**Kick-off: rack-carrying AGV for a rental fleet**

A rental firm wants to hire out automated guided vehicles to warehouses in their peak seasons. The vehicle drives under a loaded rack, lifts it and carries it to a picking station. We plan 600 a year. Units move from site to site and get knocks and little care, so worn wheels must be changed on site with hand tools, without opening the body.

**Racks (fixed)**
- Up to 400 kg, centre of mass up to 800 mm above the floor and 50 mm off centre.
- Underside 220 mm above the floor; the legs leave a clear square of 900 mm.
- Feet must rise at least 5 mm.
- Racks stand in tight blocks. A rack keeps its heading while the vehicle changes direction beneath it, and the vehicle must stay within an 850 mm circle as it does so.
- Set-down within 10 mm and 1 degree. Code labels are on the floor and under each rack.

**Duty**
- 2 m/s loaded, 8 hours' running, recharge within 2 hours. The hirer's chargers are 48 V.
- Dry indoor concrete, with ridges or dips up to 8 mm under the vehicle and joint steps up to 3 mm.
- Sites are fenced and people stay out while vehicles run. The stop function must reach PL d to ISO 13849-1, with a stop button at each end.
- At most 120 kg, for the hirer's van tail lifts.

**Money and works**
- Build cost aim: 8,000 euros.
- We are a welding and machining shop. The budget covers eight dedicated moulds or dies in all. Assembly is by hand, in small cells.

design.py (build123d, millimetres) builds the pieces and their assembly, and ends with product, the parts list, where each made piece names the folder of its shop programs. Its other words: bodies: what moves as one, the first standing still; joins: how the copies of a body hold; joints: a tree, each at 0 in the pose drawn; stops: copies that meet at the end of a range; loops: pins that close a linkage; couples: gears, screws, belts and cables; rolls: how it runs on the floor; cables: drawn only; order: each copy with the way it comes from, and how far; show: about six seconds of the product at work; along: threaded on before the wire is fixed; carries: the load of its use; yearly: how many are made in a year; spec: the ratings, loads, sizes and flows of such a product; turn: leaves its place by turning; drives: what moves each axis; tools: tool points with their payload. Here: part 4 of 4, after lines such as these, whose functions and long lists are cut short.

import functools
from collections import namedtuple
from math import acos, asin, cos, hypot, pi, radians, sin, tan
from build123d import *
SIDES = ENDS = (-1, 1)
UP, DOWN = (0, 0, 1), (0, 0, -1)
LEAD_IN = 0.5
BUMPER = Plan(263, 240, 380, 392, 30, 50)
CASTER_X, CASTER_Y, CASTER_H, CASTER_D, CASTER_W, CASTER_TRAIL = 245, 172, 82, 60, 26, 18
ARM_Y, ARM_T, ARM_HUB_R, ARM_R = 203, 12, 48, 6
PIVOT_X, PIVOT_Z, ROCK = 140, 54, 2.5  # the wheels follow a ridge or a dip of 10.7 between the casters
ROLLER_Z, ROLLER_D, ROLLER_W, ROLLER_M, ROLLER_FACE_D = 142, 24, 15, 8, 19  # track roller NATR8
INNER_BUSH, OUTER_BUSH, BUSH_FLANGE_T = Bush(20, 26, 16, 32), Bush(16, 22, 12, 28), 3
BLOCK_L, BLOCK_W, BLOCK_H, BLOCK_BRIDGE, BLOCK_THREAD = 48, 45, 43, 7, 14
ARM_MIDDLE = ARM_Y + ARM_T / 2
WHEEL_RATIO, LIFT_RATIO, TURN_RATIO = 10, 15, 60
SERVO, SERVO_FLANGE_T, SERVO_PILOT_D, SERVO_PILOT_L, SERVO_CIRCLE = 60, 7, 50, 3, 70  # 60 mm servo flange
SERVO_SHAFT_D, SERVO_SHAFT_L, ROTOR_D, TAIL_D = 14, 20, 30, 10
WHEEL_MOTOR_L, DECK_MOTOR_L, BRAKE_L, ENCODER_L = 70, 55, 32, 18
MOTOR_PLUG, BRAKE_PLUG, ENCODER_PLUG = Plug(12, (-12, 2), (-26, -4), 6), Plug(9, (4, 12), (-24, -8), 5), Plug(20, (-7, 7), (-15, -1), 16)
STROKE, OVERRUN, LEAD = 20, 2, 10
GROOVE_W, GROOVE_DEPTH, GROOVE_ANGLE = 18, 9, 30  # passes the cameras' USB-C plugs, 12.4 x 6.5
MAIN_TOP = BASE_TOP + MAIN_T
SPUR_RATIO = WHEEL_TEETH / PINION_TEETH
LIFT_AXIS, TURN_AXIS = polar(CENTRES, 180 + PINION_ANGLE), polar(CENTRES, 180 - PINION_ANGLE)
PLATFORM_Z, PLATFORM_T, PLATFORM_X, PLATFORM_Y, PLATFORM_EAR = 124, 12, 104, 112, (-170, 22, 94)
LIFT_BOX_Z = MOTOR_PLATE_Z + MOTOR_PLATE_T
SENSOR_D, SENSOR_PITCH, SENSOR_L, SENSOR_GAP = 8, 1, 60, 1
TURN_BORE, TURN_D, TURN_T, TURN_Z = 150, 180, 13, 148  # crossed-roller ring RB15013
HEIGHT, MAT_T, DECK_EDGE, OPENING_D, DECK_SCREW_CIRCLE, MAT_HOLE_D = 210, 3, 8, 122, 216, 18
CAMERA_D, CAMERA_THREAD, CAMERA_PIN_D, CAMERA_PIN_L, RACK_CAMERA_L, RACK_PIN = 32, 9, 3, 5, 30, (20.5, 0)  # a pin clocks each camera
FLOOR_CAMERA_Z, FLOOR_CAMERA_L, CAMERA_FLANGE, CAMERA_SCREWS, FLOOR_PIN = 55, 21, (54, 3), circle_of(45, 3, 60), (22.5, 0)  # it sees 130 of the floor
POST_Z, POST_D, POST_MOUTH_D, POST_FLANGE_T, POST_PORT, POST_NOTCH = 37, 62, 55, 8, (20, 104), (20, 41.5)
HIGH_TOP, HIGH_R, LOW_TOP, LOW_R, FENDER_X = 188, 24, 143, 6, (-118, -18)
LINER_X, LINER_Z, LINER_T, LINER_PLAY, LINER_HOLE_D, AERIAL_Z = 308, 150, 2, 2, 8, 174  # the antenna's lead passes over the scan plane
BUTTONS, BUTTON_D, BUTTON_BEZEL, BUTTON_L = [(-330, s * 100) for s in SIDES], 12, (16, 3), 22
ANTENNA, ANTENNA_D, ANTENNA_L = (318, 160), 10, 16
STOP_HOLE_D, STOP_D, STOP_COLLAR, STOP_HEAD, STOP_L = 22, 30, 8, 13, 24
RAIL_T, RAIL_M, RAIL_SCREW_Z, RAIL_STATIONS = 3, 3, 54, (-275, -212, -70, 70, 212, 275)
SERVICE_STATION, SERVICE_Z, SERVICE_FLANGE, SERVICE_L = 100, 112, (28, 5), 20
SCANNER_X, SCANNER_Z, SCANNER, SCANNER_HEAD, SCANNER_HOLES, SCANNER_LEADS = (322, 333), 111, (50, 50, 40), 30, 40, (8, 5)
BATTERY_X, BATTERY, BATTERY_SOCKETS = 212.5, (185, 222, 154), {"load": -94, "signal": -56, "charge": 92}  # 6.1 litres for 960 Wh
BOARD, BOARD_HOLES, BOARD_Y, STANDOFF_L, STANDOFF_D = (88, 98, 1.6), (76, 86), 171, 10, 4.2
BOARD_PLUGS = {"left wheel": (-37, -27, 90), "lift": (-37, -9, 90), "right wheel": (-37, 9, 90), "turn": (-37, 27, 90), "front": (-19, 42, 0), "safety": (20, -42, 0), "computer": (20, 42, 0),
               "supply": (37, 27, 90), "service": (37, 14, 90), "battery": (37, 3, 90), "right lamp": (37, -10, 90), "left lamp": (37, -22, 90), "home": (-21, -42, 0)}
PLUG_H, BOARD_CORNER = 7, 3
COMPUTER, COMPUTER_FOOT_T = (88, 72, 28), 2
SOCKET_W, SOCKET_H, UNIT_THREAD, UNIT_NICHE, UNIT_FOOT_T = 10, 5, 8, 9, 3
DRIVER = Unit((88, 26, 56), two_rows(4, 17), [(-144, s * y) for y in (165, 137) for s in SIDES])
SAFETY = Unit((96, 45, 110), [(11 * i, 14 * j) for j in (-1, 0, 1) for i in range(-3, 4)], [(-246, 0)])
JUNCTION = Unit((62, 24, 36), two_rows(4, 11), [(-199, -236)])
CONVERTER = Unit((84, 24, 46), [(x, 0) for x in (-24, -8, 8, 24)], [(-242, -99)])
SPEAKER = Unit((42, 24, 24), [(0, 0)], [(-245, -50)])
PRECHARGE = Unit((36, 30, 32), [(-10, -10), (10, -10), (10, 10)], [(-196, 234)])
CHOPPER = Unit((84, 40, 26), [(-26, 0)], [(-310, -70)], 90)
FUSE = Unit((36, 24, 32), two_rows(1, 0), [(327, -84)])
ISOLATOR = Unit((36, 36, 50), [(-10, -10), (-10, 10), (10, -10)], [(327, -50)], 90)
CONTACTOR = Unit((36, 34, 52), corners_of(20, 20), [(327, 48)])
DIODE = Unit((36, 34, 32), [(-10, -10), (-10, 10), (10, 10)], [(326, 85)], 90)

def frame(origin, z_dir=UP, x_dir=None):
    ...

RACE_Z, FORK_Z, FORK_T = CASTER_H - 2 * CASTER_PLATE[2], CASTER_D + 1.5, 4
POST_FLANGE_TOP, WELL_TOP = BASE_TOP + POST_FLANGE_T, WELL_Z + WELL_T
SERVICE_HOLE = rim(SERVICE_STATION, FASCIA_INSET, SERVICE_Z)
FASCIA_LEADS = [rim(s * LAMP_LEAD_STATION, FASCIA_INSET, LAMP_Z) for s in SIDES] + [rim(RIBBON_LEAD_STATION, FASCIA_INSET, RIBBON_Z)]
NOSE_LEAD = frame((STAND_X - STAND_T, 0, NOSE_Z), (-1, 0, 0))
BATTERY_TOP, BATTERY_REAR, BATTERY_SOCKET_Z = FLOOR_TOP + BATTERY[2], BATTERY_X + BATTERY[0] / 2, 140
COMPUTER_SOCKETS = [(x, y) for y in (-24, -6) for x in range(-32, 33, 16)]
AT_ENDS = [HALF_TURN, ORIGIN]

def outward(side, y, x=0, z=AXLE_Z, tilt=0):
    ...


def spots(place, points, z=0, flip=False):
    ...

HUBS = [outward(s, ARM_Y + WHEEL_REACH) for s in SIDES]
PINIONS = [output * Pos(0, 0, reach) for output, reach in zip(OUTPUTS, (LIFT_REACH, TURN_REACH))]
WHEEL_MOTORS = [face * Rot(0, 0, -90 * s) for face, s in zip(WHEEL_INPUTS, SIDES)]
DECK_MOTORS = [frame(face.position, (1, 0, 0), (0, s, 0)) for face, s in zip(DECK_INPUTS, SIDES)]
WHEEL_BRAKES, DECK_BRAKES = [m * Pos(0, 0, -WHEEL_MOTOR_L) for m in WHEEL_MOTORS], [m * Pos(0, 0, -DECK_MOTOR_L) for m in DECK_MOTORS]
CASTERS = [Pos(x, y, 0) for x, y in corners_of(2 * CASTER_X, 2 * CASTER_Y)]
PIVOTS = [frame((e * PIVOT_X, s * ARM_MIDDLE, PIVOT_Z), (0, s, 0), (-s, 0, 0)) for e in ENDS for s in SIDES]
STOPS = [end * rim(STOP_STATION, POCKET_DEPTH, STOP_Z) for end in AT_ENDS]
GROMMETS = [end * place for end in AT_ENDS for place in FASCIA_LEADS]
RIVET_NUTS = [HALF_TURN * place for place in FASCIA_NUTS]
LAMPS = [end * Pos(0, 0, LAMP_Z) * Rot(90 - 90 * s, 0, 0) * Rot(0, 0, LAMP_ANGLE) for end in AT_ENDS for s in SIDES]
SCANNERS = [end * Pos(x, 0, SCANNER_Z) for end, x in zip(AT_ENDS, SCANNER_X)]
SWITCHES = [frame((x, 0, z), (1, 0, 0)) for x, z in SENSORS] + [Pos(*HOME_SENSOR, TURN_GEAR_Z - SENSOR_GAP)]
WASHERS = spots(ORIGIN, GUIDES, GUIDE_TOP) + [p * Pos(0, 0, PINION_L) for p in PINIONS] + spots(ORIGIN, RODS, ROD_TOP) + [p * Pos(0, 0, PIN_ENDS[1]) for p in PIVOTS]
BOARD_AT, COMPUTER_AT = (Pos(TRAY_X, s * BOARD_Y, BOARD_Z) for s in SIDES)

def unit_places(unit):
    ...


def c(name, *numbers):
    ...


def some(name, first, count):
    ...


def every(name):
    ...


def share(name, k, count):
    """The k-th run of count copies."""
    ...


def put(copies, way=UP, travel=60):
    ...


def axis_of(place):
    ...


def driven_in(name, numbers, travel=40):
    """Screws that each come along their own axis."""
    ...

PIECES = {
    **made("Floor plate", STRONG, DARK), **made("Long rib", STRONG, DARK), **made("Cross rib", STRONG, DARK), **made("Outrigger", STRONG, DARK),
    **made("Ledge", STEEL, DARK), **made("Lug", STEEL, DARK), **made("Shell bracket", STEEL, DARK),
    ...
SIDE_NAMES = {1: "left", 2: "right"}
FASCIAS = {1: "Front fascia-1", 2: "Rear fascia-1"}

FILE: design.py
CASTER_NAMES = {1: "front left", 2: "front right", 3: "rear left", 4: "rear right"}


def servo(kind, k):
    return [f"{kind} {part}-{k}" for part in ("motor", "rotor", "brake", "encoder")]


def stator(kind, k):
    return [name for name in servo(kind, k) if "rotor" not in name]


def gearbox(kind, k=1):
    return [f"{kind} gearbox{part}-{k}" for part in ("", " input", " output")]


def wheel_bearings(k):
    return share("Wheel bearing cup", k, 2) + share("Wheel bearing cone", k, 2) + c("Wheel seal", k)


def pin_end(k):
    """Washer and screw of the k-th pivot pin."""
    return [f"End {part}-{len(WASHERS) - len(PIVOTS) + k}" for part in ("washer", "screw")]


def caster(k):
    return [f"Caster {part}-{k}" for part in ("plate", "fork", "wheel")]


BODIES = {
    "chassis": ["Floor plate-1"],
    **{f"{side} rocker": [f"{n}-{k}" for n in ("Rocker arm", "Caster shelf", "Buffer tab", "Pivot pin", "Track roller", "Roller screw", "Wheel gearbox", "Wheel seal", "Caster plate")] + stator("Wheel", k)
       + pin_end(k) + share("Wheel bearing cup", k, 2) + share("Caster screw", k, 4) + share("Gearbox screw", k, 4) + share("Motor screw", k, 4) for k, side in SIDE_NAMES.items()},
    **{f"{side} lever": [f"Rear lever-{k}", f"Lever fork-{k}", *(f"{n}-{k + 2}" for n in ("Caster shelf", "Pivot pin", "Caster plate")), *pin_end(k + 2), *share("Caster screw", k + 2, 4)] for k, side in SIDE_NAMES.items()},
    **{f"{side} wheel": [f"{n}-{k}" for n in ("Wheel gearbox output", "Wheel core", "Tread", "Hub disc")]
       + share("Wheel bearing cone", k, 2) + share("Wheel screw", k, 6) + share("Disc screw", k, 12) for k, side in SIDE_NAMES.items()},
    **{f"{side} rotor": [f"Wheel rotor-{k}", f"Wheel gearbox input-{k}", f"Clamp screw-{k}"] for k, side in SIDE_NAMES.items()},
    **{f"{name} fork": [f"Caster fork-{k}"] for k, name in CASTER_NAMES.items()},
    **{f"{name} caster": [f"Caster wheel-{k}"] for k, name in CASTER_NAMES.items()},
    "lift rotor": ["Deck rotor-1", "Lift gearbox input-1", "Clamp screw-3"],
    "lift pinion": ["Lift gearbox output-1", "Key-1", "Pinion-1", "End washer-5", "End screw-5"],
    "lift screw": ["Main bearing outer ring-1", "Lift gear-1", "Ball screw-1", *every("Outer ring screw")],
    "platform": ["Platform-1", "Ball nut-1", "Bearing sleeve-1", "Turn bearing inner ring-1", "Clamp ring-1", "Turn gearbox-1", "Proximity switch-3", "Switch nut-3", *stator("Deck", 2),
                 *some("Ball bushing", 1, 4), *share("Motor screw", 4, 4), *every("Platform screw"), *every("Bushing screw"), *every("Sleeve screw")],
    "turn rotor": ["Deck rotor-2", "Turn gearbox input-1", "Clamp screw-4"],
    "turn pinion": ["Turn gearbox output-1", "Key-2", "Pinion-2", "End washer-6", "End screw-6"],
    "deck": ["Deck-1", "Mat-1", "Pane-1", "Deck hub-1", "Turn gear-1", "Turn bearing outer ring-1", *c("Dowel", 3, 4), *every("Gear screw"), *every("Deck screw"), *every("Deck plug")],
}

# Chassis, side frames, rockers and levers are MAG welded; the shell brackets' seams are bevelled and dressed flush.
# Each caster shelf has a fillet weld above and a bevel weld below, which is dressed flush for the caster's plate.
# The stop pockets are TIG welded, and the slot's floor and wall solvent cemented.
JOINS = [
    *(["Floor plate-1", n, "weld"] for n in [*c("Long rib", 1, 2), *c("Cross rib", 1, 2), *some("Outrigger", 1, 4), *some("Lug", 1, 8), *some("Shell bracket", 1, 4)]),
    *([f"Long rib-{k}", n, "weld"] for k in (1, 2) for n in [*c("Cross rib", 1, 2), *c("Outrigger", k, k + 2), f"Ledge-{k}", f"Loom guard-{k}"]),
    *([f"Wheel arch-{k}", n, "weld"] for k in (1, 2) for n in [*share("Skirt", k, 2), f"Seam bow-{k}"]),
    *([f"Rocker arm-{k}", f"{n}-{k}", how] for k in (1, 2) for n, how in (("Caster shelf", "weld"), ("Buffer tab", "weld"), ("Pivot pin", "press"))),
    *([f"Rear lever-{k}", n, how] for k in (1, 2) for n, how in ((f"Caster shelf-{k + 2}", "weld"), (f"Lever fork-{k}", "weld"), (f"Pivot pin-{k + 2}", "press"))),
    *([f"{n}-{k}", f"Pivot block-{k}", "press"] for k in range(1, 5) for n in ("Pivot bush", "Outer bush")),
    *([n, "Floor plate-1", "press"] for n in some("Block dowel", 1, 8)),
    ["Post dowel-1", "Lift base-1", "press"],
    *([f"Buffer-{n}", f"Buffer rod-{k}", "press"] for k in (1, 2) for n in (k, k + 2)),
    *([f"Guide shaft-{k}", n, "press"] for k in range(1, 5) for n in ("Lift base-1", f"Stop ring-{k}")),
    *([f"Stop pad-{k}", f"Stop bridge-{k}", "glue"] for k in (1, 2)),
    *([f"Dowel-{k}", n, "press"] for k, n in ((1, "Lift base-1"), (2, "Lift base-1"), (3, "Deck hub-1"), (4, "Deck hub-1"))),
    *([n, f"Tray-{k}", "press"] for k in (1, 2) for n in share("Standoff", k, 4)),
    *([n, FASCIAS[k], "press"] for k in (1, 2) for n in share("Grommet", k, 3)),
    *([n, FASCIAS[1], "crimp"] for n in c("Rivet nut", 1, 2)),
    *([f"Tread-{k}", f"Wheel core-{k}", "overmould"] for k in (1, 2)),
    *([n, f"Wheel gearbox-{k}", "press"] for k in (1, 2) for n in share("Wheel bearing cup", k, 2) + c("Wheel seal", k)),
    *([n, f"Wheel gearbox output-{k}", "press"] for k in (1, 2) for n in share("Wheel bearing cone", k, 2)),
    *([f"Wheel gearbox input-{k}", f"Wheel rotor-{k}", "clamp"] for k in (1, 2)),
    ["Lift gearbox input-1", "Deck rotor-1", "clamp"], ["Turn gearbox input-1", "Deck rotor-2", "clamp"],
    *([f"Stop pocket-{k}", FASCIAS[k], "weld"] for k in (1, 2)),
    *([f"{n}-{k}", f"Bumper rail-{k}", "glue"] for k in (1, 2) for n in ("Ribbon switch", "Bumper")),
    *([f"{n}-{k}", FASCIAS[(k + 1) // 2], "glue"] for k in range(1, 5) for n in ("Light strip", "Lamp lens")),
    ["Plus contact-1", "Charging block-1", "press"], ["Minus contact-1", "Charging block-1", "press"],
    ["Mat-1", "Deck-1", "glue"], ["Pane-1", "Deck-1", "glue"],
    ["Slot floor-1", "Rear shell-1", "glue"], ["Slot wall-1", "Rear shell-1", "glue"], ["Slot wall-1", "Slot floor-1", "glue"],
]


def hinge(name, on, place, moves=None, **more):
    return {"name": name, "type": "hinge", "on": on, "moves": moves or name, "at": tuple(place.position), "axis": axis_of(place), **more}


JOINTS = [
    *(joint for (k, side), s in zip(SIDE_NAMES.items(), SIDES) for joint in (
        hinge(f"{side} rocker", "chassis", frame((-PIVOT_X, s * ARM_MIDDLE, PIVOT_Z), (0, 1, 0)), range=[-ROCK, ROCK]),
        hinge(f"{side} lever", "chassis", frame((PIVOT_X, s * ARM_MIDDLE, PIVOT_Z), (0, 1, 0))),
        hinge(f"{side} wheel", f"{side} rocker", frame(HUBS[k - 1].position, (0, -1, 0))),
        hinge(f"{side} rotor", f"{side} rocker", WHEEL_MOTORS[k - 1]))),
    *(joint for k, name in CASTER_NAMES.items() for joint in (
        hinge(f"{name} swivel", f"{SIDE_NAMES[k]} rocker" if k < 3 else f"{SIDE_NAMES[k - 2]} lever", CASTERS[k - 1] * Pos(0, 0, RACE_Z), f"{name} fork"),
        hinge(f"{name} caster", f"{name} fork", CASTERS[k - 1] * outward(-1, 0, CASTER_TRAIL, CASTER_D / 2)))),
    {"name": "lift", "type": "slide", "on": "chassis", "moves": "platform", "at": (0, 0, PLATFORM_Z), "axis": UP, "range": [-OVERRUN, STROKE + OVERRUN]},
    hinge("lift screw", "chassis", Pos(0, 0, MAIN_TOP)), hinge("lift pinion", "chassis", Pos(*LIFT_AXIS, LIFT_BOX_Z)), hinge("lift rotor", "chassis", DECK_MOTORS[0]),
    hinge("turn", "platform", Pos(0, 0, TURN_Z + TURN_T / 2), "deck"), hinge("turn pinion", "platform", Pos(*TURN_AXIS, PLATFORM_Z)), hinge("turn rotor", "platform", DECK_MOTORS[1]),
]

LOOPS = [{"type": "slot", "between": [f"{side} lever", f"{side} rocker"], "at": (0, s * (ARM_Y - ROLLER_W / 2), ROLLER_Z), "axis": (0, 1, 0), "along": (1, 0, 0)} for side, s in zip(SIDE_NAMES.values(), SIDES)]

COUPLES = [
    *({"follows": f"{side} rotor", "drive": f"{side} wheel", "ratio": WHEEL_RATIO, "between": gearbox("Wheel", k)[1:], "unit": True} for k, side in SIDE_NAMES.items()),
    {"follows": "lift screw", "drive": "lift", "ratio": -360 / LEAD, "between": ["Ball screw-1", "Ball nut-1"], "unit": True},
    {"follows": "lift pinion", "drive": "lift screw", "ratio": -SPUR_RATIO, "between": ["Pinion-1", "Lift gear-1"]},
    {"follows": "lift rotor", "drive": "lift pinion", "ratio": LIFT_RATIO, "between": gearbox("Lift")[1:], "unit": True},
    {"follows": "turn pinion", "drive": "turn", "ratio": -SPUR_RATIO, "between": ["Pinion-2", "Turn gear-1"]},
    {"follows": "turn rotor", "drive": "turn pinion", "ratio": TURN_RATIO, "between": gearbox("Turn")[1:], "unit": True},
]

# Wheel: 1.27 N m x 10 x 0.92; 300 rpm give 2.2 m/s. Lift: 0.64 N m x 37.5 x 0.8, and 0.85 in the screw. Turn: 0.64 N m x 150 x 0.75.
# The drivers limit the peaks: the lift's puts 15 N m on its gearbox, 12 MPa on the stop pads and 17 on the stop rings; the turn's 45 N m on its gearbox, and its brake 38.
# The lift's driver ends the stroke by the absolute encoder, and only creeps beyond the low and the high switch. Gears and guide shafts run in grease.
DRIVES = [
    *({"joint": f"{side} wheel", "by": servo("Wheel", k)[:2], "rated": 11.7, "peak": 35, "speed": 1800, "brake": True} for k, side in SIDE_NAMES.items()),
    {"joint": "lift", "by": servo("Deck", 1)[:2], "rated": 10000, "peak": 20000, "speed": 13, "brake": True},
    {"joint": "turn", "by": servo("Deck", 2)[:2], "rated": 72, "peak": 110, "speed": 120, "brake": True},
]

FRONT, REAR = (-1, 0, 0), (1, 0, 0)


def back_of(place):
    return tuple(-Plane(place).z_dir)


def pivot_steps(k, s):
    """Block, pin and caster of a rocker (1, 2) or a lever (3, 4). The bushes are pressed in from between the ears, the longer one first."""
    bushes = [{"put": [f"{name}-{k}"], "path": [(0, way * (bush.length - BUSH_FLANGE_T + LEAD_IN), 0), (0, 0, BLOCK_H)]} for name, bush, way in (("Pivot bush", INNER_BUSH, s), ("Outer bush", OUTER_BUSH, -s))]
    return [{"group": f"pivot {k}", "steps": [put(f"Pivot block-{k}"), *bushes]}, put(f"@pivot {k}", DOWN), put(f"Pivot pin-{k}", (0, -s, 0)), *(put(n, (0, s, 0)) for n in pin_end(k)),
            put(caster(k), DOWN), put(share("Caster screw", k, 4), DOWN)]


def suspension_steps(k, s):
    out, inward, motor = (0, s, 0), (0, -s, 0), back_of(WHEEL_MOTORS[k - 1])
    return [
        {"group": f"rocker {k}", "steps": [put(f"Rocker arm-{k}"), put(f"Caster shelf-{k}", inward), put(f"Buffer tab-{k}"), *pivot_steps(k, s),
                                           put(gearbox("Wheel", k) + wheel_bearings(k), inward), put(share("Gearbox screw", k, 4), out)]},
        put(f"@rocker {k}", UP, 180), put(share("Block screw", k, 4), DOWN), put(f"Buffer-{k + 2}"), put(f"End washer-{k + 6}"), put(f"End screw-{k + 6}"),
        {"group": f"lever {k}", "steps": [put(f"Rear lever-{k}"), put([f"Caster shelf-{k + 2}", f"Lever fork-{k}"], inward), *pivot_steps(k + 2, s)]},
        put(f"@lever {k}", UP, 180), put(share("Block screw", k + 2, 4), DOWN),
        {"put": [f"Track roller-{k}"], "path": [(0, -s * 2 * ROLLER_W, 0), (0, 0, 60)]}, {"put": [f"Roller screw-{k}"], "path": [(0, -s * 2 * ROLLER_W, 0), (0, 0, 60)]},
        {"put": servo("Wheel", k), "path": [tuple(Vector(motor) * (SERVO_SHAFT_L + 4)), (0, 0, 140)]}, put(share("Motor screw", k, 4), motor, 130), *driven_in("Clamp screw", [k]),
        {"group": f"wheel {k}", "steps": [put(f"Wheel core-{k}"), {"put": [f"Tread-{k}"], "in_place": "poured"}]},
        put(f"@wheel {k}", out), put(share("Wheel screw", k, 6), out), put(f"Hub disc-{k}", out), put(share("Disc screw", k, 12), out)]


def side_steps(k, s):
    return [{"group": f"side {k}", "steps": [put(f"Wheel arch-{k}"), put(share("Skirt", k, 2), (0, s, 0)), put(f"Seam bow-{k}")]},
            put(f"@side {k}", (0, s, 0), 130), put(share("Skirt screw", k, 4), (0, s, 0))]


def gearmotor_steps(k, kind, out, box_screw):
    """Gearbox, pinion and servo of the lift (1) or the turn (2), on their plate."""
    return [put(gearbox(kind), tuple(-v for v in out)), put(box_screw, out), put(f"Key-{k}", tuple(Plane(PINIONS[k - 1]).x_dir), 8),
            put(f"Pinion-{k}", out), put(f"End washer-{k + 4}", out), put(f"End screw-{k + 4}", out), put(servo("Deck", k), FRONT), put(share("Motor screw", k + 2, 4), FRONT, 120), *driven_in("Clamp screw", [k + 2])]


def end_steps(k, out):
    inward, stop = tuple(-v for v in out), STOPS[k - 1]
    nose = ["Obstacle camera-1"] if k == 1 else ["Charging block-1", "Plus contact-1", "Minus contact-1"]
    nuts = [put(f"Rivet nut-{n}", axis_of(place), 20) for n, place in enumerate(RIVET_NUTS, 1) if k == 1]
    socket = [put("Service socket-1", axis_of(SERVICE_HOLE)), put("Stop nut-3", back_of(SERVICE_HOLE))] if k == 2 else []
    return [
        {"group": f"scanner {k}", "steps": [put(f"Scanner stand-{k}"), put([f"Scanner-{k}", f"Scanner head-{k}"]), put(share("Scanner screw", k, 2), DOWN, 20), put(nose, out), put(share("Nose screw", k, 2), inward)]},
        put(f"@scanner {k}", out), put(share("Stand screw", k, 2), DOWN),
        {"group": f"bumper {k}", "steps": [put(f"Bumper rail-{k}"), put(f"Ribbon switch-{k}", out, 170), put(f"Bumper-{k}", out, 170)]},
        {"group": f"fascia {k}", "steps": [
            put(FASCIAS[k]), put(f"Stop pocket-{k}", back_of(stop)), *nuts, *(put(f"Grommet-{n}", back_of(GROMMETS[n - 1]), 20) for n in range(3 * k - 2, 3 * k + 1)),
            put([f"Stop switch-{k}", f"Stop mushroom-{k}"], axis_of(stop)), put(f"Stop nut-{k}", back_of(stop)), *socket,
            *(put(f"{part}-{n}", tuple(Plane(LAMPS[n - 1]).x_dir), 20) for n in (2 * k - 1, 2 * k) for part in ("Light strip", "Lamp lens")),
            put(f"@bumper {k}", out, 170), *driven_in("Rail screw", range(6 * k - 5, 6 * k + 1))]},
        put(f"@fascia {k}", out, 160), *driven_in("Fascia screw", range(4 * k - 3, 4 * k + 1))]


LIFT_STEPS = [
    put("Lift base-1"), put(c("Dowel", 1, 2), DOWN), put("Post dowel-1"), put(some("Guide shaft", 1, 4)),
    {"group": "screw", "steps": [put("Lift gear-1"), put(["Main bearing inner ring-1", "Main bearing outer ring-1"], DOWN), put(["Ball screw-1", "Ball nut-1"]), put(every("Outer ring screw"), DOWN)]},
    put("@screw", UP, 130), put(c("Stop bridge", 1, 2), UP, 130), put(every("Bridge screw"), DOWN), put(c("Stop pad", 1, 2)),
    {"group": "post", "steps": [put("Camera post-1"), put("Floor camera-1", DOWN), put(every("Camera screw"), DOWN)]},
    put("@post", UP, 140), put(every("Inner ring screw"), DOWN), put(every("Post screw"), UP, 120),
    put("Sensor bracket-1", FRONT), put(every("Bracket screw"), UP, 100), put(c("Proximity switch", 1, 2), FRONT, 80), put(c("Switch nut", 1, 2), FRONT),
    {"group": "lift drive", "steps": [put("Motor plate-1"), *gearmotor_steps(1, "Lift", DOWN, every("Plate screw"))]},
    put(some("Spacer", 1, 3)), put("@lift drive", UP, 130), put(every("Spacer screw"), UP, 100),
    {"group": "platform", "steps": [put("Platform-1"), put(some("Ball bushing", 1, 4), DOWN), put(every("Bushing screw"), DOWN, 80), *gearmotor_steps(2, "Turn", UP, some("Platform screw", 7, 4)),
                                    put("Proximity switch-3", DOWN), put("Switch nut-3", DOWN)]},
    put("@platform", UP, 120), put(some("Platform screw", 1, 6)), put(some("Stop ring", 1, 4)), put(some("End washer", 1, 4)), put(some("End screw", 1, 4)), put("Bearing sleeve-1"),
    {"group": "hub", "steps": [put("Deck hub-1"), put(c("Dowel", 3, 4)), put(["Turn bearing inner ring-1", "Turn bearing outer ring-1"], DOWN), put("Turn gear-1", DOWN), put(every("Gear screw"), DOWN)]},
    put("@hub"), put("Clamp ring-1"), put(every("Sleeve screw"), UP, 90), put("Well plate-1"), put(["Rack camera-1", "Camera bezel-1", "Lens ring-1"], UP, 80), put(every("Well screw")),
]

ORDER = [
    put("Floor plate-1"), put(c("Long rib", 1, 2)), put(c("Cross rib", 1, 2) + some("Outrigger", 1, 4)), put(c("Ledge", 1, 2)), put(some("Lug", 1, 8) + some("Shell bracket", 1, 4)),
    put(c("Loom guard", 1, 2)), put(some("Block dowel", 1, 8)), put(c("Buffer rod", 1, 2)), put(c("Floor screw", 7, 8), DOWN), put(c("Buffer", 1, 2), UP, 130),
    *suspension_steps(1, -1), *suspension_steps(2, 1),
    put(some("Servo driver", 1, 4) + [f"{n}-1" for n in ("Safety relay", "Junction box", "Converter", "Speaker", "Precharge relay", "Brake chopper", "Main fuse", "Isolator", "Contactor", "Charge diode")], UP, 160),
    put(every("Unit screw"), UP, 160),
    {"group": "lift", "steps": LIFT_STEPS}, put("@lift", UP, 170), put(some("Floor screw", 1, 6), DOWN),
    *(step for k in (1, 2) for step in ({"group": f"tray {k}", "steps": [put(f"Tray-{k}"), put(share("Standoff", k, 4), DOWN, 20)]}, put(f"@tray {k}", UP, 100))), put(every("Tray screw"), UP, 100),
    put(["Main board-1", "Computer-1"], UP, 90), put(every("Board screw"), UP, 90), put("Antenna-2"),
    *end_steps(1, FRONT), *end_steps(2, REAR), *side_steps(1, -1), *side_steps(2, 1),
    put("Battery-1", UP, 180), put(every("Battery screw"), UP, 180),
    {"group": "front shell", "steps": [put("Front shell-1"), put(c("Push button", 1, 2)), put(c("Button nut", 1, 2), DOWN)]},
    {"group": "rear shell", "steps": [put("Rear shell-1"), put("Slot wall-1", DOWN, 130), put("Slot floor-1", DOWN, 100), put("Antenna-1")]},
    put("@front shell", UP, 150), put("@rear shell", UP, 150), *driven_in("Shell screw", range(1, 9)), *driven_in("Corner screw", (1, 2)),
    {"group": "deck", "steps": [put("Deck-1"), put(every("Deck plug")), put(["Mat-1", "Pane-1"])]},
    put("@deck"), put(every("Deck screw")),
]

# ======== Cables
# The looms are tied to the ribs, the loom guards and each other; ties and plugs are not drawn
Lead = namedtuple("Lead", "d finish")
Port = namedtuple("Port", "place body", defaults=["chassis"])  # a socket: its z points along the cable
POWER = Lead(5, "red rubber")  # flat twin, 2 x 6 mm2, by its thickness
BUS = Lead(4, "red rubber")  # flat twin, 2 x 4 mm2
RAIL = Lead(3, "blue rubber")  # flat twin, 2 x 1 mm2
WHEEL_LEAD, DECK_LEAD = Lead(8, "orange rubber"), Lead(7, "orange rubber")  # 4 x 1.5 mm2 and 4 x 0.75 mm2
BRAKE_LEAD, FEEDBACK = Lead(4, "black rubber"), Lead(5, "green rubber")  # 2 x 0.34 mm2 and 8 x 0.14 mm2
GUARD, FIELD, RIBBON_LEAD = Lead(4, "yellow rubber"), Lead(5, "yellow rubber"), Lead(3, "yellow rubber")  # 6, 8 and 2 cores of 0.14 mm2
RELEASE_LEAD = Lead(3, "black rubber")  # 2 x 0.22 mm2, the most that the board's JST PH plug takes
DATA, TRUNK, SIGNAL = Lead(4, "grey rubber"), Lead(5, "grey rubber"), Lead(3, "black rubber")  # up to 6, 9 and 4 cores of 0.14 mm2; USB and Ethernet are DATA
BEND = 3.3  # radius, in diameters
COIL_D, COIL_PITCH, COIL_TURNS = 20, 4, 6  # the shells' leads are retractile: each gives 300, so that it is plugged in with its shell held clear of the chassis


def on_top(u, names, k=1):
    return dict(zip(names, map(Port, spots(unit_places(u)[k - 1], u.sockets, u.size[2] + SOCKET_H))))


def on_servo(brake, body):
    plugs = {"motor": (MOTOR_PLUG, 0), "brake": (BRAKE_PLUG, 0), "encoder": (ENCODER_PLUG, -BRAKE_L)}
    return {name: Port(brake * Pos(SERVO / 2 + plug.lead, sum(plug.ys) / 2, z + plug.zs[1]), body) for name, (plug, z) in plugs.items()}


def at_back(place, depth, body="chassis"):
    return Port(place * frame((0, 0, -depth), DOWN), body)


def cable(lead, start, end, reach, *corners, carried=1):
    """Runs straight out of each socket by its reach, and is rounded at each corner. A moving body carries the first points; the stretch behind them hangs free."""
    first, last = ((port.place * Pos(0, 0, length)).position for port, length in zip((start, end), reach))
    path = [start.place.position, first, *map(Vector, corners), last, end.place.position]
    ways = [(b - a).normalized() for a, b in zip(path, path[1:])]
    through = [(path[0], ways[0])]
    for corner, into, onward in zip(path[1:], ways, ways[1:]):
        cut = BEND * lead.d * tan(radians(into.get_angle(onward) / 2))
        through += [(corner - into * cut, into), (corner + onward * cut, onward)]
    through = [[start.body if k < carried else "chassis", at, way] for k, (at, way) in enumerate([*through, (path[-1], ways[-1])])]
    apart = [through[0], *(b for a, b in zip(through, through[1:-1]) if min((b[1] - a[1]).length, (b[1] - path[-1]).length) > lead.d / 2), through[-1]]
    return {"d": lead.d, "finish": lead.finish, "through": [[body, tuple(at), tuple(way)] for body, at, way in apart]}


def coil(port, reach, turn, along):
    """The corners of a coil that starts that far out of the port, turns that way first, and runs along the other."""
    start, out, turn = (port.place * Pos(0, 0, reach)).position, Plane(port.place).z_dir * COIL_D, Vector(turn) * COIL_D
    square = [Vector(), turn, turn - out, -out]
    return [start + square[k % 4] + Vector(along) * COIL_PITCH * k / 4 for k in range(1, 4 * COIL_TURNS + 1)]


BATTERY_PORT = {name: Port(frame((BATTERY_REAR + SOCKET_H, y, BATTERY_SOCKET_Z), REAR)) for name, y in BATTERY_SOCKETS.items()}
BOARD_PORT = {name: Port(BOARD_AT * Pos(x, y, BOARD[2] + PLUG_H)) for name, (x, y, _) in BOARD_PLUGS.items()}
COMPUTER_PORT = dict(zip(("floor camera", "rack camera", "board", "rear scanner", "spare", "front scanner", "obstacle camera", "safety", "service", "antenna"),
                         map(Port, spots(COMPUTER_AT, COMPUTER_SOCKETS, COMPUTER[2] + SOCKET_H))))
LEFT_DRIVER, RIGHT_DRIVER, LIFT_DRIVER, TURN_DRIVER = (on_top(DRIVER, ("bus out", "bus in", "data", "motor", "stop out", "stop in", "brake", "encoder"), k) for k in range(1, 5))
SAFETY_PORT = on_top(SAFETY, ("front ribbon", "front stop", "junction", "brakes", "left driver", "left loop", "left encoder",
                              "spare", "front scanner", "rear ribbon", "board", "rear scanner", "high", "low",
                              "precharge", "right driver", "right loop", "right encoder", "rear stop", "contactor", "computer"))
JUNCTION_PORT = on_top(JUNCTION, ("left lamp", "on", "start", "spare", "right lamp", "speaker", "safety", "board"))
FUSE_PORT, ISOLATOR_PORT, CONVERTER_PORT = on_top(FUSE, ("in", "out")), on_top(ISOLATOR, ("converter", "in", "out")), on_top(CONVERTER, ("on", "brakes", "out", "in"))
CONTACTOR_PORT, PRECHARGE_PORT, DIODE_PORT = on_top(CONTACTOR, ("left", "right", "in", "coil")), on_top(PRECHARGE, ("coil", "out", "in")), on_top(DIODE, ("dock", "service", "out"))
CHOPPER_PORT, SPEAKER_PORT = (on_top(u, ["in"])["in"] for u in (CHOPPER, SPEAKER))
LEFT_SERVO, RIGHT_SERVO, LIFT_SERVO, TURN_SERVO = map(on_servo, WHEEL_BRAKES + DECK_BRAKES, ("left rocker", "right rocker", "chassis", "platform"))
LAMP_PORTS = [at_back(end * place, 0) for end in AT_ENDS for place in FASCIA_LEADS[:2]]
RIBBON_PORTS = [at_back(end * FASCIA_LEADS[2], -RAIL_T) for end in AT_ENDS]
STOP_PORTS = [Port(place * frame((0, -STOP_HOLE_D / 2, 4 - STOP_L), (0, -1, 0))) for place in STOPS]
FIELD_PORTS, SCAN_PORTS = ([at_back(place * Pos(-SCANNER_LEADS[0], s * SCANNER_LEADS[1]), 0) for place in SCANNERS] for s in SIDES)
OBSTACLE_PORT, DOCK_PORT = (Port(end * NOSE_LEAD * Pos(0, 0, SOCKET_H)) for end in AT_ENDS)
RELEASE_PORT, CHARGER_PORT = (at_back(SERVICE_HOLE * Pos(s * STOP_HOLE_D / 4, 0), SERVICE_L) for s in SIDES)
BUTTON_PORTS = [Port(frame((x, y + s * BUTTON_D / 2, LOW_TOP + 4 - BUTTON_L), (0, s, 0))) for (x, y), s in zip(BUTTONS, SIDES)]
LOW_PORT, HIGH_PORT, HOME_PORT = (at_back(place, SENSOR_L, body) for place, body in zip(SWITCHES, ("chassis", "chassis", "platform")))
ANTENNA_PORT = Port(frame((*ANTENNA, AERIAL_Z), FRONT))
BUTTON_REACH, ANTENNA_REACH = 25, 36
BUTTON_COILS, ANTENNA_COIL = [coil(port, BUTTON_REACH, DOWN, REAR) for port in BUTTON_PORTS], coil(ANTENNA_PORT, ANTENNA_REACH, (0, 1, 0), DOWN)
# The cameras' leads leave by the post's port, are clipped down its side, clear of the ball screw, and pass under the main bearing.
IN_GROOVE, CLIP_R, RISER_R, GROOVE_Z = [Rot(0, 0, GROOVE_ANGLE) * Pos(0, s * (DATA.d + 1) / 2) for s in SIDES], 35, 122, 34
CAMERA_ENDS = (FLOOR_CAMERA_Z + FLOOR_CAMERA_L, UP), (WELL_TOP - RACK_CAMERA_L, DOWN)
CAMERA_PORTS = [Port(side * frame((0, 0, z), way)) for side, (z, way) in zip(IN_GROOVE, CAMERA_ENDS)]
CAMERA_REACH = [abs(POST_PORT[1] - z) for z, _ in CAMERA_ENDS]
POST_WAYS = [[(side * Pos(r, 0, z)).position for r, z in ((CLIP_R, POST_PORT[1]), (CLIP_R, GROOVE_Z), (RISER_R, GROOVE_Z))] for side in IN_GROOVE]

CABLES = [
    # Traction supply
    cable(POWER, BATTERY_PORT["load"], FUSE_PORT["in"], (28, 16)),
    cable(POWER, FUSE_PORT["out"], ISOLATOR_PORT["in"], (5, 40), (339, -94, 114)),
    cable(POWER, ISOLATOR_PORT["out"], CONTACTOR_PORT["in"], (15, 17), (340, -7, 103)),
    cable(BUS, CONTACTOR_PORT["left"], LEFT_DRIVER["bus in"], (15, 11), (308, -41, 95), (309, -118, 99), (205, -128, 99), (46, -123, 121), (-42, -145, 136)),
    cable(BUS, CONTACTOR_PORT["right"], RIGHT_DRIVER["bus in"], (11, 23), (307, 68, 102), (315, 120, 123), (70, 124, 146)),
    cable(BUS, LEFT_DRIVER["bus out"], LIFT_DRIVER["bus in"], (23, 23)),
    cable(BUS, RIGHT_DRIVER["bus out"], TURN_DRIVER["bus in"], (28, 28)),
    cable(BUS, LIFT_DRIVER["bus out"], CHOPPER_PORT, (18, 14)),
    cable(BUS, CONVERTER_PORT["on"], PRECHARGE_PORT["in"], (12, 39), (-243, -104, 95), (-198, -103, 76), (-194, -48, 75), (-196, 56, 148)),
    cable(BUS, PRECHARGE_PORT["out"], TURN_DRIVER["bus out"], (44, 14)),
    # Charging, 24 V and brake release
    cable(BUS, DOCK_PORT, DIODE_PORT["dock"], (18, 25)),
    cable(BUS, CHARGER_PORT, DIODE_PORT["service"], (23, 14)),
    cable(BUS, DIODE_PORT["out"], BATTERY_PORT["charge"], (4, 15), (323, 91, 113)),
    cable(BUS, ISOLATOR_PORT["converter"], CONVERTER_PORT["in"], (9, 9), (321, -113, 123), (169, -123, 143), (-123, -123, 106), (-190, -109, 102)),
    cable(RAIL, CONVERTER_PORT["out"], BOARD_PORT["supply"], (4, 9), (-217, -99, 108), (-169, -125, 128), (204, -124, 152)),
    cable(RAIL, CONVERTER_PORT["brakes"], SAFETY_PORT["brakes"], (15, 12), (-235, -78, 151)),
    cable(RELEASE_LEAD, RELEASE_PORT, BOARD_PORT["service"], (12, 7), (334, 46, 93), (319, -115, 118), (282, -143, 156)),
    # Servos
    cable(WHEEL_LEAD, LEFT_SERVO["motor"], LEFT_DRIVER["motor"], (12, 36), carried=3),
    cable(WHEEL_LEAD, RIGHT_SERVO["motor"], RIGHT_DRIVER["motor"], (40, 37), carried=3),
    cable(DECK_LEAD, LIFT_SERVO["motor"], LIFT_DRIVER["motor"], (10, 36)),
    cable(DECK_LEAD, TURN_SERVO["motor"], TURN_DRIVER["motor"], (5, 24), (-162, 115, 114), carried=3),
    cable(BRAKE_LEAD, LEFT_SERVO["brake"], LEFT_DRIVER["brake"], (35, 27), (-115, -152, 116), carried=3),
    cable(BRAKE_LEAD, RIGHT_SERVO["brake"], RIGHT_DRIVER["brake"], (29, 40), carried=3),
    cable(BRAKE_LEAD, LIFT_SERVO["brake"], LIFT_DRIVER["brake"], (7, 25)),
    cable(BRAKE_LEAD, TURN_SERVO["brake"], TURN_DRIVER["brake"], (16, 13), (-218, 116, 108), carried=3),
    cable(FEEDBACK, LEFT_SERVO["encoder"], SAFETY_PORT["left encoder"], (75, 12), (-45, -148, 124), (-190, -113, 155), (-192, -34, 170), carried=3),
    cable(FEEDBACK, RIGHT_SERVO["encoder"], SAFETY_PORT["right encoder"], (4, 19), (-38, 132, 144), (-182, 129, 151), carried=3),
    cable(FEEDBACK, SAFETY_PORT["left loop"], LEFT_DRIVER["encoder"], (21, 42), (-187, -113, 144)),
    cable(FEEDBACK, SAFETY_PORT["right loop"], RIGHT_DRIVER["encoder"], (23, 10), (-166, 150, 134)),
    cable(FEEDBACK, LIFT_SERVO["encoder"], LIFT_DRIVER["encoder"], (56, 9), (-143, -133, 116)),
    cable(FEEDBACK, TURN_SERVO["encoder"], TURN_DRIVER["encoder"], (56, 12), (-162, 120, 120), carried=3),
    # Stop circuit
    cable(GUARD, STOP_PORTS[0], SAFETY_PORT["front stop"], (12, 17), (-294, -136, 84), (-237, -65, 147)),
    cable(GUARD, STOP_PORTS[1], SAFETY_PORT["rear stop"], (14, 19), (291, 121, 85), (81, 127, 134), (-181, 130, 145)),
    cable(RIBBON_LEAD, RIBBON_PORTS[0], SAFETY_PORT["front ribbon"], (32, 11), (-327, -33, 130), (-281, -37, 138), (-269, -33, 153)),
    cable(RIBBON_LEAD, RIBBON_PORTS[1], SAFETY_PORT["rear ribbon"], (20, 28), (352, 79, 122), (300, 125, 134), (-133, 123, 165), (-178, 122, 151)),
    cable(FIELD, FIELD_PORTS[0], SAFETY_PORT["front scanner"], (16, 13), (-328, -29, 92), (-331, -28, 128), (-283, -33, 133), (-274, -29, 165)),

    cable(FIELD, FIELD_PORTS[1], SAFETY_PORT["rear scanner"], (21, 17), (320, -114, 113), (176, -116, 144), (-51, -140, 135), (-192, -110, 168)),
    cable(GUARD, SAFETY_PORT["contactor"], CONTACTOR_PORT["coil"], (16, 23), (-180, 127, 171), (299, 128, 131)),
    cable(GUARD, SAFETY_PORT["precharge"], PRECHARGE_PORT["coil"], (16, 41), (-221, 68, 147)),
    cable(GUARD, SAFETY_PORT["left driver"], LEFT_DRIVER["stop in"], (17, 23), (-176, -131, 135)),
    cable(GUARD, SAFETY_PORT["right driver"], RIGHT_DRIVER["stop in"], (23, 34)),
    cable(GUARD, LEFT_DRIVER["stop out"], LIFT_DRIVER["stop in"], (24, 24)),
    cable(GUARD, RIGHT_DRIVER["stop out"], TURN_DRIVER["stop in"], (24, 24)),
    cable(SIGNAL, LOW_PORT, SAFETY_PORT["low"], (4, 13), (-199, 0, 153)),
    cable(SIGNAL, HIGH_PORT, SAFETY_PORT["high"], (4, 10), (-202, -4, 155)),
    # Computer
    cable(DATA, SAFETY_PORT["computer"], COMPUTER_PORT["safety"], (22, 18), (-183, 126, 156), (69, 133, 144)),
    cable(DATA, CAMERA_PORTS[0], COMPUTER_PORT["floor camera"], (CAMERA_REACH[0], 17), *POST_WAYS[0], (110, 114, 71), (175, 114, 163)),
    cable(DATA, CAMERA_PORTS[1], COMPUTER_PORT["rack camera"], (CAMERA_REACH[1], 13), *POST_WAYS[1], (102, 112, 69), (178, 120, 171)),
    cable(DATA, OBSTACLE_PORT, COMPUTER_PORT["obstacle camera"], (26, 17), (-269, 73, 29), (-136, 176, 123), (92, 172, 144), (121, 177, 152)),
    cable(DATA, SCAN_PORTS[0], COMPUTER_PORT["front scanner"], (10, 17), (-273, 58, 34), (-258, 104, 85), (111, 147, 164), (153, 150, 163)),
    cable(DATA, SCAN_PORTS[1], COMPUTER_PORT["rear scanner"], (25, 13), (315, 108, 106), (267, 137, 174)),
    cable(DATA, BOARD_PORT["computer"], COMPUTER_PORT["board"], (16, 14), (317, -111, 139), (320, 0, 94), (314, 110, 130), (265, 132, 169)),
    cable(SIGNAL, ANTENNA_PORT, COMPUTER_PORT["antenna"], (ANTENNA_REACH, 19), *ANTENNA_COIL, (281, 151, 171)),
    # Main board
    cable(DATA, BOARD_PORT["left wheel"], LEFT_DRIVER["data"], (25, 34), (89, -172, 146), (-104, -178, 123)),
    cable(DATA, BOARD_PORT["right wheel"], RIGHT_DRIVER["data"], (24, 16), (110, -117, 155), (110, -117, 124), (113, 124, 124), (-136, 138, 128)),
    cable(DATA, BOARD_PORT["lift"], LIFT_DRIVER["data"], (29, 24), (-67, -168, 136)),
    cable(DATA, BOARD_PORT["turn"], TURN_DRIVER["data"], (36, 7), (117, -119, 150), (117, 123, 139), (-83, 123, 118), (-125, 120, 109)),
    cable(TRUNK, BOARD_PORT["safety"], SAFETY_PORT["board"], (25, 17), (38, -172, 151), (-43, -143, 128), (-189, -112, 161)),
    cable(TRUNK, BOARD_PORT["front"], JUNCTION_PORT["board"], (24, 66), (-205, -129, 128)),
    cable(SIGNAL, BOARD_PORT["battery"], BATTERY_PORT["signal"], (14, 13), (312, -105, 133)),
    cable(SIGNAL, HOME_PORT, BOARD_PORT["home"], (14, 21), (104, -114, 83), (211, -134, 146), carried=3),
    cable(SIGNAL, LAMP_PORTS[2], BOARD_PORT["left lamp"], (15, 13), (287, -149, 133)),
    cable(SIGNAL, LAMP_PORTS[3], BOARD_PORT["right lamp"], (33, 13), (310, -26, 103), (319, -90, 126)),
    # Junction box
    cable(SIGNAL, LAMP_PORTS[1], JUNCTION_PORT["left lamp"], (19, 9), (-291, -216, 92)),
    cable(SIGNAL, LAMP_PORTS[0], JUNCTION_PORT["right lamp"], (15, 38), (-297, 66, 47), (-296, -64, 72), (-224, -156, 113)),
    cable(SIGNAL, BUTTON_PORTS[0], JUNCTION_PORT["on"], (BUTTON_REACH, 35), *BUTTON_COILS[0]),
    cable(SIGNAL, BUTTON_PORTS[1], JUNCTION_PORT["start"], (BUTTON_REACH, 40), *BUTTON_COILS[1], (-259, 128, 128), (-199, 68, 143), (-211, -104, 138)),
    cable(SIGNAL, SPEAKER_PORT, JUNCTION_PORT["speaker"], (9, 39), (-228, -153, 108)),
    cable(SIGNAL, SAFETY_PORT["junction"], JUNCTION_PORT["safety"], (13, 38), (-207, -127, 130)),
]

product = {
    "name": "Latent lifting AGV, 400 kg",
    "yearly": 600,
    "pieces": PIECES,
    "bodies": BODIES,
    "joins": JOINS,
    "joints": JOINTS,
    "stops": [
        {"joint": "lift", "at": -OVERRUN, "between": ["Platform-1", "Stop pad-1"]}, {"joint": "lift", "at": STROKE + OVERRUN, "between": ["Platform-1", "Stop ring-1"]},
        *({"joint": f"{side} rocker", "at": at, "between": [f"Buffer tab-{k}", f"Buffer-{n}"]} for k, side in SIDE_NAMES.items() for at, n in ((ROCK, k), (-ROCK, k + 2)))],
    "couples": COUPLES,
    "loops": LOOPS,
    "rolls": {"along": FRONT, "wheels": [[f"{side} wheel", f"Tread-{k}"] for k, side in SIDE_NAMES.items()] + [[f"{name} caster", f"Caster wheel-{k}"] for k, name in CASTER_NAMES.items()]},
    "drives": DRIVES,
    # The rated load's centre lies up to 800 above the floor and 50 off the axis. All six wheels stay down up to 660 N m of pitch;
    # the offset asks 200 of them, a stop, which drivers and brakes make at 0.8 m/s2, up to 280, and casters in a dip of 8 another 50.
    # The deck comes down to 7 over the shells, and the scanners don't see the middle of the flanks. So it sinks at 13 mm/s with a warning,
    # and lifts, sinks and turns only under a rack, inside the fenced store. For set-up and repair it moves only while a two-hand control is held,
    # which reaches the safety relay the way the fence's gate does. If a wheel turns meanwhile, the safety relay stops all four drives.
    "tools": [{"on": "Deck-1", "at": (0, 0, HEIGHT), "payload_kg": 400}],
    "carries": [{"on": ["Mat-1"], "newtons": 3924}],
    # Rails
    #   48 V traction: battery (48 V 20 Ah, 80 A peak) - 40 A fuse - isolator - contactor, by POWER; on by BUS to each wheel driver, and from
    #     the left one to the lift driver, from the right one to the turn driver. 33 A rated in all, 66 A peak while both wheels climb a step.
    #     The precharge relay fills the drivers' capacitors before the contactor closes. The brake chopper, on the lift driver, burns what
    #     the motors give back while the battery is full or cut off: 1.2 kJ in a stop, 80 J when the load sinks.
    #   48 V charge, 15 A: charging block or service socket - charge diode - battery, by BUS. The diode keeps both dead, and needs no
    #     supply, so a flat battery is charged at the dock or by a hand charger.
    #   24 V, 2.2 A: isolator - converter (5 A) by BUS - main board by RAIL. The board makes 3.3 V and passes 24 V on, each lead by a fuse of
    #     its own that holds 1.1 A at most.
    #   24 V for the brakes, 1.2 A: converter - safety relay by RAIL, which switches both poles - the drivers' brake supplies by GUARD.
    #   24 V from outside, 0.6 A: service socket - main board by RELEASE_LEAD - the wheel drivers' release inputs. With it a dead robot is pushed away.
    #   The left push button switches the battery on and off at its enable input; the isolator's key, at the rear, locks the supply off.
    #   About 110 W on average give 8.7 hours; 15 A charge it in 1.4 hours.
    # Motors, each with its 24 V 0.3 A brake on the driver's brake output (BRAKE_LEAD) and its encoder on the driver's input (FEEDBACK)
    #   left and right wheel, 11 A, 33 A peak: drivers 1 and 2 (WHEEL_LEAD); their encoders are looped through the safety relay.
    #   Lift and turn, 5.5 A, 17 A peak: drivers 3 and 4 (DECK_LEAD). Each driver has CAN and 24 V for its logic from the main board (DATA).
    # Stop circuit (GUARD), PL d: both stop switches and both ribbon switches go to the safety relay, a programmable controller with a motion
    #   monitor. People are kept out by the store's fence, whose gate reaches it by radio and Ethernet in a safe protocol; 0.3 s of silence stop the robot.
    #   A stop is of category 1 with a watched ramp: the drivers brake with their motors, 3.0 m from 2.2 m/s, and at standstill it drops both
    #   channels of safe torque off, the contactor and the brakes' supply. If a wheel leaves the ramp it drops them at once, the brakes
    #   close within 0.3 s, and the robot stands after 3.8 m, with the response time. The right push button resets it after a stop switch or a bumper.
    # Scanners (FIELD): they carry no safety rating, and guard against racks, robots and fallen goods. The safety relay gives them 24 V and picks
    #   their fields by speed, direction and the lift's low and high switches (SIGNAL): 4.1 m at 2.2 m/s, 1.1 m at 1 m/s, wider under a load; up to
    #   0.3 m/s only the lane between the rack's legs, and up to 0.1 m/s in reverse none, for the charger. When the field is clear the robot goes on by itself.
    # Computer (DATA): both scanners' and the safety relay's Ethernet, the obstacle, rack and floor cameras, and the main board; the outer antenna by SIGNAL.
    # Main board (SIGNAL): battery's protection board, rear lamps, the turn's home switch; by TRUNK the safety relay's supply and state, and the junction
    #   box with the front lamps, both push buttons, the speaker and the safety relay's copy of the low and high switches. There is no fan.
    "cables": CABLES,
    "order": ORDER,
    "show": [{"move": {"roll": 500}, "seconds": 1.5}, {"move": {"lift": STROKE}, "seconds": 1.5}, {"move": {"turn": 180}, "seconds": 2}, {"move": {"roll": 0}, "seconds": 1.5}, {"move": {"lift": 0}, "seconds": 1.5}],
    "spec": {"size": [2 * BUMPER.tip, 2 * BUMPER.side, HEIGHT], "grams": 93000, "volts": 48, "run_hours": 8},
}
